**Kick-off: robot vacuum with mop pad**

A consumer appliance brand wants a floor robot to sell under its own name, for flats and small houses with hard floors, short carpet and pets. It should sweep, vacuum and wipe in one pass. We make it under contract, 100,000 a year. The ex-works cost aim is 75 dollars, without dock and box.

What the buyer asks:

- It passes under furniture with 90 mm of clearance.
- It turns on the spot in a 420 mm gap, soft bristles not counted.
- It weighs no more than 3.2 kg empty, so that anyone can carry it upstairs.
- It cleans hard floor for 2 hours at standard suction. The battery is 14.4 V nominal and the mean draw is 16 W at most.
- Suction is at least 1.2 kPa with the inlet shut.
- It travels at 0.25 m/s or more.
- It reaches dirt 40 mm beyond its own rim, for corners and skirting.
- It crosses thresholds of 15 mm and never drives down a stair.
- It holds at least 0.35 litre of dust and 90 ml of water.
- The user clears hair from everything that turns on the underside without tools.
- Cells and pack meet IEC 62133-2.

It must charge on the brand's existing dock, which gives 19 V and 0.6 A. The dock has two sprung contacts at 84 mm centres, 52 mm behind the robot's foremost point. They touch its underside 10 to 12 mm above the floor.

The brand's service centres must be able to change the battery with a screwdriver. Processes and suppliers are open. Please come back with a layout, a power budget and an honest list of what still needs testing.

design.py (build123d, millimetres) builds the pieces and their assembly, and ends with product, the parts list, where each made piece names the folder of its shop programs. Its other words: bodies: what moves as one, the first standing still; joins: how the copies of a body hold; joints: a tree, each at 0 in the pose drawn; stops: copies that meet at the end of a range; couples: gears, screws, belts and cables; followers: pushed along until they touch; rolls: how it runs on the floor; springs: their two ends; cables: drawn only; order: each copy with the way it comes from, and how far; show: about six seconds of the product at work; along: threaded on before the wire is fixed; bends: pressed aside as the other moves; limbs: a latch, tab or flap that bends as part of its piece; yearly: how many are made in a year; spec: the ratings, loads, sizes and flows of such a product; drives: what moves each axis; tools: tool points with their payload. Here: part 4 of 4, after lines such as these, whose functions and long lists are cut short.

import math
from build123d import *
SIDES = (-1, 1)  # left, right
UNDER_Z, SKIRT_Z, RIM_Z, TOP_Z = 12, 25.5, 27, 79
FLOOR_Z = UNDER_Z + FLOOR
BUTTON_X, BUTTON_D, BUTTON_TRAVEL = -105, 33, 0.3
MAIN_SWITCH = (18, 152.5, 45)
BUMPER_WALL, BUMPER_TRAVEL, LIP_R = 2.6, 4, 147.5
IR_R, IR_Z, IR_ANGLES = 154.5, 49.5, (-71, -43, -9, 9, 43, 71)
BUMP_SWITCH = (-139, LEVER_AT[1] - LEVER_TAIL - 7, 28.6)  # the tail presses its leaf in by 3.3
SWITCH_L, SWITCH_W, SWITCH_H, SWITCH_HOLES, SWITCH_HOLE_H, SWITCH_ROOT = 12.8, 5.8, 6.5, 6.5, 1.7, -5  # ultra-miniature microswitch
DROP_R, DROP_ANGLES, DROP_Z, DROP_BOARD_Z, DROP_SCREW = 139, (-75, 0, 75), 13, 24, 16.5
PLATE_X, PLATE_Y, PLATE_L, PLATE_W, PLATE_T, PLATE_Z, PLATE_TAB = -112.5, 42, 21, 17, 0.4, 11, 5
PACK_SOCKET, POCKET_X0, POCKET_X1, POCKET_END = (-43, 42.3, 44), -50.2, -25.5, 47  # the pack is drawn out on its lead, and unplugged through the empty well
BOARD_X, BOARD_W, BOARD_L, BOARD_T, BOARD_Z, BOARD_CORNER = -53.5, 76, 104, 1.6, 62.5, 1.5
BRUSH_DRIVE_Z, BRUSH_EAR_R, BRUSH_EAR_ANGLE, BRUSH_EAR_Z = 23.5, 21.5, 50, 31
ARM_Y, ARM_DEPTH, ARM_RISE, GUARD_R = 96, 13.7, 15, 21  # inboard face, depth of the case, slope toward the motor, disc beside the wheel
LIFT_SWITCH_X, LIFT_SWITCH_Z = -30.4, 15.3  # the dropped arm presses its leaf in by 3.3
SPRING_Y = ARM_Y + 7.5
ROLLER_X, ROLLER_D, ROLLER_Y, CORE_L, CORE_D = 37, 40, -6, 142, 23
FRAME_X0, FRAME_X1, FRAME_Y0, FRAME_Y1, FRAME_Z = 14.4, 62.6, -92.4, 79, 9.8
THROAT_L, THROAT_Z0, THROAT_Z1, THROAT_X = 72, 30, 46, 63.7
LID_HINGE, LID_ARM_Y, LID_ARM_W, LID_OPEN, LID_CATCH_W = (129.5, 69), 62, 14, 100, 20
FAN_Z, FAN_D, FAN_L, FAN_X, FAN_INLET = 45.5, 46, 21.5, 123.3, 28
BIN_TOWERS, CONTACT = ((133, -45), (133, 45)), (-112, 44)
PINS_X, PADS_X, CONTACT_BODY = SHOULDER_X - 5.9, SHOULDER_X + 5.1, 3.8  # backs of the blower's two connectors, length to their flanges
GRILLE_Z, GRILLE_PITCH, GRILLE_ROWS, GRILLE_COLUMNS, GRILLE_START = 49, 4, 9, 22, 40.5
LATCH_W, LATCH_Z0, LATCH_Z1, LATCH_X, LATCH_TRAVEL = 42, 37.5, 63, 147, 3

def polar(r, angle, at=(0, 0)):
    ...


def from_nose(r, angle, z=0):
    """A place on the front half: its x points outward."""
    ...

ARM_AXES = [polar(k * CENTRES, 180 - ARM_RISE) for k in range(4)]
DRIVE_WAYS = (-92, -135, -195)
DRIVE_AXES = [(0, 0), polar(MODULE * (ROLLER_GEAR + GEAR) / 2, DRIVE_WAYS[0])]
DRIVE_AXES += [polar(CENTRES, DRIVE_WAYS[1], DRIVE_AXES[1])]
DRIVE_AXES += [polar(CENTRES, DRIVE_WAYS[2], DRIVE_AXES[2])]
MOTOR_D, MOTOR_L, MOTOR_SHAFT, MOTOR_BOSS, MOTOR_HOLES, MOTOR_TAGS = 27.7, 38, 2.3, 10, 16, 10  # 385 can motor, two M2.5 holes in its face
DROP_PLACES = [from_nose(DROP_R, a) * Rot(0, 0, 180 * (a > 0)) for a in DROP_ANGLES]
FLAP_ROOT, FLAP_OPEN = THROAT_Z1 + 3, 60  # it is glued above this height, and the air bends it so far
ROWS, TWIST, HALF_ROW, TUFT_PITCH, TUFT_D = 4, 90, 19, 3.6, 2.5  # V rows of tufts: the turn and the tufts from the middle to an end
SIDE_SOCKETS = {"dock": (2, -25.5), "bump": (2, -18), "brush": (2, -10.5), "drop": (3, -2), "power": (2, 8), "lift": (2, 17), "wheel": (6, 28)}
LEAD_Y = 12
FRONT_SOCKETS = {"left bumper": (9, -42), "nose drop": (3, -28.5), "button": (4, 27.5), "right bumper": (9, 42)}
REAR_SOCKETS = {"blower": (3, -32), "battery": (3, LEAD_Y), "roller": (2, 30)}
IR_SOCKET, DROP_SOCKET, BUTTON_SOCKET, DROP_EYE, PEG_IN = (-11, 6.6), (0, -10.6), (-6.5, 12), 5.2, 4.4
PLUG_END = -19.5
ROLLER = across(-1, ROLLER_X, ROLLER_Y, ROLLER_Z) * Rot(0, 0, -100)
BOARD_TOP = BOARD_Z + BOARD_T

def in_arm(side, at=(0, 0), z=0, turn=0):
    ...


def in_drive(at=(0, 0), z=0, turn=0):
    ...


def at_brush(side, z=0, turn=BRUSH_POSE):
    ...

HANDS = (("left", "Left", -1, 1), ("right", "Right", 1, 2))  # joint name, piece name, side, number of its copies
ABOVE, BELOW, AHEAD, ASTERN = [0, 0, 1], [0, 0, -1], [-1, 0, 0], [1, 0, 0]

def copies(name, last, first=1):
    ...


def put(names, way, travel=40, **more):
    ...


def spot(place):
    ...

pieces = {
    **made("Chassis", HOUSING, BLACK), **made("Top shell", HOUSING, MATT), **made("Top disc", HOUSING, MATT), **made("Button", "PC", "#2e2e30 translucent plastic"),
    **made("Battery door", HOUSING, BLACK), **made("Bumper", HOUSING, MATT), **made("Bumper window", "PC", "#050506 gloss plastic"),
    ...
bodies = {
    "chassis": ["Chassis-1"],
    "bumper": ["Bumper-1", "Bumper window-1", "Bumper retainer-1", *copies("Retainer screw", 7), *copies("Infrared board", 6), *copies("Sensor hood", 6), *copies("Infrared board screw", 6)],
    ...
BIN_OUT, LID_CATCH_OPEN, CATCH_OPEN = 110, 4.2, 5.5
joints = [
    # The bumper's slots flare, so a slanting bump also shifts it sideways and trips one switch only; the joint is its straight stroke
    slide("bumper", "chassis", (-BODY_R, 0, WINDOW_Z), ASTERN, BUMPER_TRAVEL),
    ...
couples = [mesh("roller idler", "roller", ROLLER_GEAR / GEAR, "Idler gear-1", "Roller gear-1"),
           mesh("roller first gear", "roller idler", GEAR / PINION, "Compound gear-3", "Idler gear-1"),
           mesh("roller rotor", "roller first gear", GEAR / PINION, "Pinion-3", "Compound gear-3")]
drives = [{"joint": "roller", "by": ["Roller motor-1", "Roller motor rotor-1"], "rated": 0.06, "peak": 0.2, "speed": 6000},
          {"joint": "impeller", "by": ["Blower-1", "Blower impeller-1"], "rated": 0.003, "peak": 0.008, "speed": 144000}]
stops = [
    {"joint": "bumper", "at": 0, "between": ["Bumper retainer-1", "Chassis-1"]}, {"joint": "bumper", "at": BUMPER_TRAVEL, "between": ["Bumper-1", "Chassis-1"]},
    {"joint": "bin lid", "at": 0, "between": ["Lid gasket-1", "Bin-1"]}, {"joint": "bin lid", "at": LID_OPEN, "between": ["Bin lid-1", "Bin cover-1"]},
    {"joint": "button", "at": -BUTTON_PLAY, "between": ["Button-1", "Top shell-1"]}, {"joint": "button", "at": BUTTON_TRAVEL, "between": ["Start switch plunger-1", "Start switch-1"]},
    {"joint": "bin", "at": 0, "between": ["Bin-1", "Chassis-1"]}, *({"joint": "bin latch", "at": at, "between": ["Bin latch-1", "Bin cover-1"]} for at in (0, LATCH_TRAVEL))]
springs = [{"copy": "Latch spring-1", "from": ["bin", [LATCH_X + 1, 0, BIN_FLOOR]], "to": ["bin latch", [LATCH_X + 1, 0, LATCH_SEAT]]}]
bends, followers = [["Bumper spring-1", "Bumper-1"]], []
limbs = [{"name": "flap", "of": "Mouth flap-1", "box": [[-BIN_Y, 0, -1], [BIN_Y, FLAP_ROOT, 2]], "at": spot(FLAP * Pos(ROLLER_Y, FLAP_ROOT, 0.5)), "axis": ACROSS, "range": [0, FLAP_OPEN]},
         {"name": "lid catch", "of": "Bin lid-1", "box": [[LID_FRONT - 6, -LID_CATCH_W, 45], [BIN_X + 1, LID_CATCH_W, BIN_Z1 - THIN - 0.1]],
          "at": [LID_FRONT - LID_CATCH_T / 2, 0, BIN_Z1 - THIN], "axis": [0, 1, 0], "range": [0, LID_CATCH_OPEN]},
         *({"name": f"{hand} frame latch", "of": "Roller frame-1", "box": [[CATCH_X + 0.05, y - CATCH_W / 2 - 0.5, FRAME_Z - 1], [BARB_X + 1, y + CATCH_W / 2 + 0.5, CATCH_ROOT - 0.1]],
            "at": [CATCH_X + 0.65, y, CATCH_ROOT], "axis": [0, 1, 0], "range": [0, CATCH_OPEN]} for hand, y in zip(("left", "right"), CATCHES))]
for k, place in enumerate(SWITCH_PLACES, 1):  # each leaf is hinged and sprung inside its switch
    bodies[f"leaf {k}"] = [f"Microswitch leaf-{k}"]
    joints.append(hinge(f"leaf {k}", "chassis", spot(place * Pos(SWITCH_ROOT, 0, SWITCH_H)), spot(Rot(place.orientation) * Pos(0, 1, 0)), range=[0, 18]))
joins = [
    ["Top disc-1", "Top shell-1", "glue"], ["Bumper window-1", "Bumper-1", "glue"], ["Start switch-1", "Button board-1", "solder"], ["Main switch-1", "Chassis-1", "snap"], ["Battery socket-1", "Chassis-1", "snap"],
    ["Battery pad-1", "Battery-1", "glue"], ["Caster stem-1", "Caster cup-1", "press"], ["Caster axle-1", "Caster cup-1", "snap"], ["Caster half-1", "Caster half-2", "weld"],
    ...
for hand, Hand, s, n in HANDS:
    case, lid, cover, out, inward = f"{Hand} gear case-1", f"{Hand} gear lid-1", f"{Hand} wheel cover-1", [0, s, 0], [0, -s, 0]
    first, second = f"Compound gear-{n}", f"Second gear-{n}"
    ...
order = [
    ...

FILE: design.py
    {"group": "dust bin", "steps": [
        {"put": ["Bin-1"]}, put("Blower contact pads-1", AHEAD), put("Mouth flap-1", ABOVE, 60), put("@fan", ABOVE, 60), put("Latch spring-1", ABOVE, 60),
        put("Pleated filter-1", ABOVE, 60), put("Foam prefilter-1", ABOVE, 60), put("@tub lid", ABOVE), put("@rear cover", ABOVE, 60), put(copies("Bin screw", 2), BELOW)]},
    put("@dust bin", ASTERN, 120),
    {"group": "button unit", "steps": [{"put": ["Button board-1"]}, put(["Start switch-1", "Start switch plunger-1"], ABOVE)]},
    {"group": "top", "steps": [{"put": ["Top shell-1"]}, put("Top disc-1", ABOVE), put("Button-1", BELOW, 60), put("@button unit", BELOW, 60), put(copies("Button board screw", 2), BELOW, 60)]},
    put("@top", ABOVE, 70), put(copies("Shell screw", 6), BELOW, 50),
    {"group": "bumper shell", "steps": [{"put": ["Bumper-1"]}, put("Bumper window-1", AHEAD, 160), *(put(copies(name, 6), BELOW) for name in ("Sensor hood", "Infrared board", "Infrared board screw"))]},
    # The bumper's two leads are on the main board before the top goes on, and are plugged in while the bumper is held 90 ahead
    put("@bumper shell", AHEAD, 170), put("Bumper retainer-1", BELOW), put(copies("Retainer screw", 7), BELOW),
    {"group": "pack", "steps": [{"put": ["Battery-1"]}, put("Battery pad-1", ABOVE)]}, put("Battery plug-1", BELOW), put("@pack", BELOW, 60),
    put("Battery door-1", BELOW), put(copies("Door screw", 2), BELOW),
    {"group": "idle end", "steps": [{"put": ["Roller cap-1"]}, put("Roller pin-1", [0, -1, 0])]},
    {"group": "brush roller", "steps": [
        {"put": ["Roller core-1"]}, *(put(f"Bristle row-{k + 1}", spot(Rot(ROLLER.orientation) * Pos(polar(1, 360 * k / ROWS + TWIST / 2)))) for k in range(ROWS)),
        put("Roller plug-1", [0, -1, 0]), put("Roller plug-2", [0, 1, 0]), put("@idle end", [0, -1, 0])]},
    {"put": ["@brush roller"], "path": [[0, -3.9, 0], [0, 0, -50]]},
    {"group": "frame", "steps": [{"put": ["Roller frame-1"]}, put("Scraper-1", ABOVE), put("Scraper clamp-1", ABOVE), put(copies("Clamp screw", 4), BELOW)]},
    put("@frame", BELOW, turn={"at": [FRAME_X0, 0, UNDER_Z], "axis": [0, 1, 0], "angle": 25}),
    *(step for hand, _, _, n in HANDS for step in (
        {"group": f"{hand} side brush", "steps": [{"put": [f"Brush hub-{n}"]}, put(copies("Tuft", 3 * n, 3 * n - 2), ABOVE)]}, put(f"@{hand} side brush", BELOW))),
    {"group": "cloth", "steps": [{"put": ["Mop cloth-1"]}, put("Mop pile-1", BELOW), *(put([f"Loop tape-{k}", f"Hook tape-{k}"], ABOVE) for k in range(1, 5))]},
    {"group": "mop", "steps": [{"put": ["Tank base-1"]}, put(copies("Wick", 3), ABOVE), put("Tank cover-1", ABOVE), put("Filler plug-1", ABOVE), put("@cloth", BELOW)]},
    put("@mop", BELOW),
]


def lead(d, colour, *stations, body="chassis"):
    """A cable through stations of (point, direction), or of (point, direction, body) where it is not on the given body."""
    return {"d": d, "finish": f"{colour} rubber", "through": [[on[0] if on else body, [round(v, 2) for v in at], [round(v, 3) for v in way]] for at, way, *on in stations]}


def wires(d, colours, *stations, body="chassis"):
    """Wires side by side, which lie flat in the plug at the last station."""
    way = Vector(stations[-1][1])
    rows = [way.cross(Vector(ABOVE)) * (d + 0.1)]
    for station in stations[-2::-1]:
        before = Vector(station[1]).normalized()
        turn = way.cross(before)
        rows.insert(0, rows[0].rotate(Axis((0, 0, 0), turn), way.get_angle(before)) if turn.length > 0.01 else rows[0])
        way = before
    return [lead(d, colour, *((Vector(at) + row * (k - (len(colours) - 1) / 2), *rest) for (at, *rest), row in zip(stations, rows)), body=body) for k, colour in enumerate(colours)]


def other_side(cable):
    flip = lambda v: [v[0], -v[1], v[2]]
    return {**cable, "through": [[body.replace("right", "left"), flip(at), flip(way)] for body, at, way in cable["through"]]}


PLUG_Z, PLUG_IN, RIGHT, LEFT = BOARD_TOP + 2.5, 4, [0, 1, 0], [0, -1, 0]
TWIN, TRIPLE = ("red", "black"), ("red", "white", "black")


def side_plug(name, shift=0):
    return (BOARD_X + SIDE_SOCKETS[name][1] + shift, BOARD_L / 2 - PLUG_IN, PLUG_Z), LEFT


def front_plug(name):
    return (BOARD_X - BOARD_W / 2 + PLUG_IN, FRONT_SOCKETS[name][1], PLUG_Z), ASTERN


def rear_plug(name, shift=0):
    return (BOARD_X + BOARD_W / 2 - PLUG_IN, REAR_SOCKETS[name][1] + shift, PLUG_Z), AHEAD


def infrared_plug(angle, toward_nose):
    return spot(from_nose(IR_R, angle, IR_Z + BOARD_T + 1) * Pos(IR_SOCKET[0], toward_nose * IR_SOCKET[1]))


def infrared_link(a, b):
    middle = (a + b) / 2
    arch = spot(from_nose(IR_R + IR_SOCKET[0], middle, 67)), (*polar(1, 90 - middle), 0)
    return lead(3.2, "grey", (infrared_plug(a, -1), (*polar(0.2, 90 - a), 1)), arch, (infrared_plug(b, 1), (*polar(0.2, 90 - b), -1)), body="bumper")


def drop_plug(k):
    return spot(DROP_PLACES[k] * Pos(*DROP_SOCKET, DROP_BOARD_Z + BOARD_T + 1)), ABOVE


BRUSH_TAGS = [spot(at_brush(1, BRUSH_DRIVE_Z + 33, BRUSH_EAR_ANGLE) * Pos(0, s * 11)) for s in SIDES]
ROLLER_TAGS = [spot(in_drive(DRIVE_AXES[3], -MOTOR_L - 3, DRIVE_WAYS[2]) * Pos(0, s * MOTOR_TAGS)) for s in SIDES]
ENCODER_PLUG = spot(in_arm(1, ARM_AXES[3], -MOTOR_L - 4.3, -ARM_RISE) * Pos(10, -5))
# Rails: VBAT, 14.4 V from the pack, fused at 4 A; VM, 14.4 V behind the main switch, 1.1 A in use and 3.9 A with every drive at its limit; DOCK, 19 V 0.6 A from the
# two plates to a charger chip that holds 0.5 A and 16.8 V by itself; +3V3, 0.5 A from a step-down converter on VM or DOCK. The main switch cuts VM, and with it every drive.
# Wheel motors: an H-bridge each, limited to 0.6 A (0.4 N m), and two encoder inputs, on a 6-way lead. Roller motor: an H-bridge limited to 1.8 A (0.2 N m), on two wires.
# Brush motors: a low-side switch, a shunt that the controller reads and a resettable fuse each, on two wires. Blower: VM behind a resettable fuse and a switch that is
# off while the bin is out, ground and a speed signal, on a 3-way lead through the spring pins to the bin.
# Inputs: two lift switches and two bump switches (2-way), three drop boards (3-way), two chains of three infrared boards (9-way, each with a service loop), the button
# board (4-way), the pack's thermistor (in its 3-way lead). Power wires are 22 AWG, signal wires 28 or 30 AWG.
# The motors' watts are their most. At the standard suction on a hard floor the blower takes 5.5 W, the roller 4, the wheels 2.2, the brushes 1.2 and the boards 1.3:
# 14 W, or 2 h from nine tenths of the pack's 31.7 Wh
paired = [
    lead(1.4, "red", ((PLATE_X, PLATE_Y + 9.5, FLOOR_Z + PLATE_T), ABOVE), ((-106, 59, 44), (0.3, 0.35, 0.9)), ((-91, 67, 64), (1, 0.1, 0.3)), side_plug("dock")),
    *wires(0.9, TWIN, ((BUMP_SWITCH[0] + 0.5, BUMP_SWITCH[1], BUMP_SWITCH[2] + SWITCH_W), ABOVE), ((-131, 36, 43), (0.65, 0.75, 0.15)), ((-108, 68, 52), (0.7, 0.5, 0.4)),
         ((-84, 73, 66), (1, -0.1, 0.1)), side_plug("bump")),
    lead(1.3, "red", (BRUSH_TAGS[0], ABOVE), ((-63, 88, PLUG_Z), LEFT), side_plug("brush", 1)),
    lead(1.3, "black", (BRUSH_TAGS[1], ABOVE), ((-75, 103, PLUG_Z), (0.45, -0.85, 0)), side_plug("brush", -1)),
    *wires(0.9, TRIPLE, drop_plug(2), ((-49, 127, 50), (-0.25, -0.35, 0.9)), ((-55, 106, 66), (-0.1, -1, 0.1)), side_plug("drop")),
    *wires(0.9, TWIN, ((LIFT_SWITCH_X + 2, SPRING_Y - SWITCH_W / 2, 19), LEFT), ((-32, 86, 20.5), (-0.6, -0.75, 0.2)), ((-48.5, 78, 36), ABOVE), ((-44, 72, 60), (0.3, -0.5, 0.8)), side_plug("lift")),
    lead(3.2, "black", (ENCODER_PLUG, (0.55, 0.15, 0.8), "right arm"), ((-1.5, 69, 66), (0.15, 0.95, 0.3)), ((-13, 82, 68), AHEAD), ((-25.5, 69.5, PLUG_Z), LEFT), side_plug("wheel")),
    lead(3.2, "grey", (infrared_plug(IR_ANGLES[3], 1), ABOVE, "bumper"), ((-133, 19, 62), (1, 0.3, 0)), ((-119, 21, 51), (0.7, 0, -0.7)), ((-100, 20, 44), ASTERN), ((-85, 35, 43), RIGHT),
         ((-100, 48, 43), (-1, -0.1, 0)), ((-117, 44, 55), ABOVE), ((-105, 42, PLUG_Z), ASTERN), front_plug("right bumper")),
    infrared_link(*IR_ANGLES[3:5]), infrared_link(*IR_ANGLES[4:6]),
]
cables = [
    *paired, *map(other_side, paired),
    *wires(1.6, TRIPLE, (spot(Pos(*PACK_SOCKET) * Pos(0, 0, PLUG_END)), BELOW), (spot(Pos(*PACK_SOCKET) * Pos(6.7, 0, PLUG_END - 6.7)), ASTERN),
           (spot(Pos(*PACK_SOCKET) * Pos(13.4, 0, PLUG_END)), ABOVE), ((-32, 40.5, 34), (-0.4, -0.45, 0.8)), ((-36, 34, 38), (-0.3, -0.95, 0.1))),
    *wires(1.6, TRIPLE, (spot(Pos(*PACK_SOCKET) * Pos(0, 0, 5)), ABOVE), ((-33, 42.5, 57.5), (1, -0.1, 0)), ((-14, 27, 53), (0.55, -0.8, -0.2)), ((-2, 14.5, 51), (1, -0.4, 0.1)),
           ((5.5, LEAD_Y, 59), ABOVE), ((-2.5, LEAD_Y, PLUG_Z), AHEAD), rear_plug("battery")),
    *wires(1.6, ("red", "red"), ((MAIN_SWITCH[0] - 2, MAIN_SWITCH[1] - 13, MAIN_SWITCH[2]), AHEAD), ((-14, 139.5, 48), (-1, -0.05, 0.2)), ((-39, 128, 61), (-0.55, -0.7, 0.45)),
         ((-46.5, 104, 67.8), (0, -1, 0)), side_plug("power")),
    lead(1.6, "red", (ROLLER_TAGS[1], LEFT), ((-2, 31.5, 63), (-0.8, -0.1, 0.55)), rear_plug("roller", 1)),
    lead(1.6, "black", (ROLLER_TAGS[0], LEFT), ((7, 30, 45), (-0.3, -0.2, 0.9)), ((-4, 28.5, 62), (-0.75, 0, 0.6)), rear_plug("roller", -1)),
    *wires(1.1, TRIPLE, ((PINS_X, *CONTACT), AHEAD), ((76, -109.5, 45), (-1, 0.15, 0.1)), ((61.6, -105.2, 47), (-0.78, 0.6, 0.15)), ((46, -83, 54), (-0.55, 0.8, 0.25)),
         ((12, -40, 61), (-0.8, 0.5, 0.15)), rear_plug("blower")),
    *wires(1.1, TRIPLE, ((PADS_X, *CONTACT), ASTERN), ((112, -107, 44), (0.65, 0.75, 0)), ((127, -86, 44.5), (0.58, 0.8, 0)), ((137.3, -70, FAN_Z), (0.45, 0.9, 0)), ((142, -48, FAN_Z), RIGHT),
         ((140, -FAN_D / 2, FAN_Z), RIGHT), body="bin"),
    *wires(0.9, TRIPLE, drop_plug(1), ((-136, 7, 45), (0.3, -0.4, 0.9)), ((-123, -22, 63), (0.6, -0.7, 0.3)), ((-108, -29, PLUG_Z), ASTERN), front_plug("nose drop")),
    *wires(0.9, (*TRIPLE, "green"), ((BUTTON_X + BUTTON_SOCKET[0] - 1, BUTTON_SOCKET[1], PLUG_Z - 0.4), AHEAD), ((-124, 20, PLUG_Z), RIGHT), ((-115, 28, PLUG_Z), ASTERN), front_plug("button")),
]


def cleaning(seconds):
    return {"left brush": 540 * seconds, "right brush": 540 * seconds, "roller": 720 * seconds, "impeller": 1800 * seconds, "flap": FLAP_OPEN}


product = {
    "name": "Robot vacuum with mop pad",
    "yearly": 100000,
    "pieces": pieces, "bodies": bodies, "joins": joins, "joints": joints, "stops": stops, "couples": couples, "followers": followers,
    "drives": drives, "springs": springs, "bends": bends, "limbs": limbs, "cables": cables, "order": order,
    "rolls": {"along": AHEAD, "wheels": [["left wheel", "Tyre-1"], ["right wheel", "Tyre-2"], ["caster roll", "Caster half-1"]]},
    "tools": [{"on": "Bin-1", "at": [90, 0, 40], "payload_kg": 0.2}, {"on": "Tank base-1", "at": [112, 0, 13], "payload_kg": 0.11}],
    "show": [{"move": {"roll": 280, **cleaning(2)}, "seconds": 2, "steady": True},
             {"move": {"roll": 290, "bumper": BUMPER_TRAVEL, **cleaning(2.4)}, "seconds": 0.4, "steady": True},
             {"move": {"roll": 270, "bumper": 0, "caster swivel": 180, **cleaning(3)}, "seconds": 0.6, "steady": True},
             {"move": {"roll": 0, **cleaning(5)}, "seconds": 2, "steady": True},
             {"move": {"flap": 0, "bin latch": LATCH_TRAVEL}, "seconds": 0.3}, {"move": {"bin": BIN_OUT}, "seconds": 0.6},
             {"move": {"lid catch": LID_CATCH_OPEN}, "seconds": 0.1}, {"move": {"bin lid": LID_OPEN}, "seconds": 0.5}, {"move": {"bin lid": 0}, "seconds": 0.5}, {"move": {"lid catch": 0}, "seconds": 0.1},
             {"move": {"bin": 0}, "seconds": 0.6}, {"move": {"bin latch": 0}, "seconds": 0.2}],
    "spec": {"size": [None, None, 80], "grams": 2850, "volts": 14.4, "watts": 16, "run_hours": 2,
             "flows": [{"of": "air", "in": [ROLLER_X + 12, ROLLER_Y, THROAT_Z1 - 5], "out": [FAN_X + 10, 70, GRILLE_Z], "open": {"flap": FLAP_OPEN}}]},
}
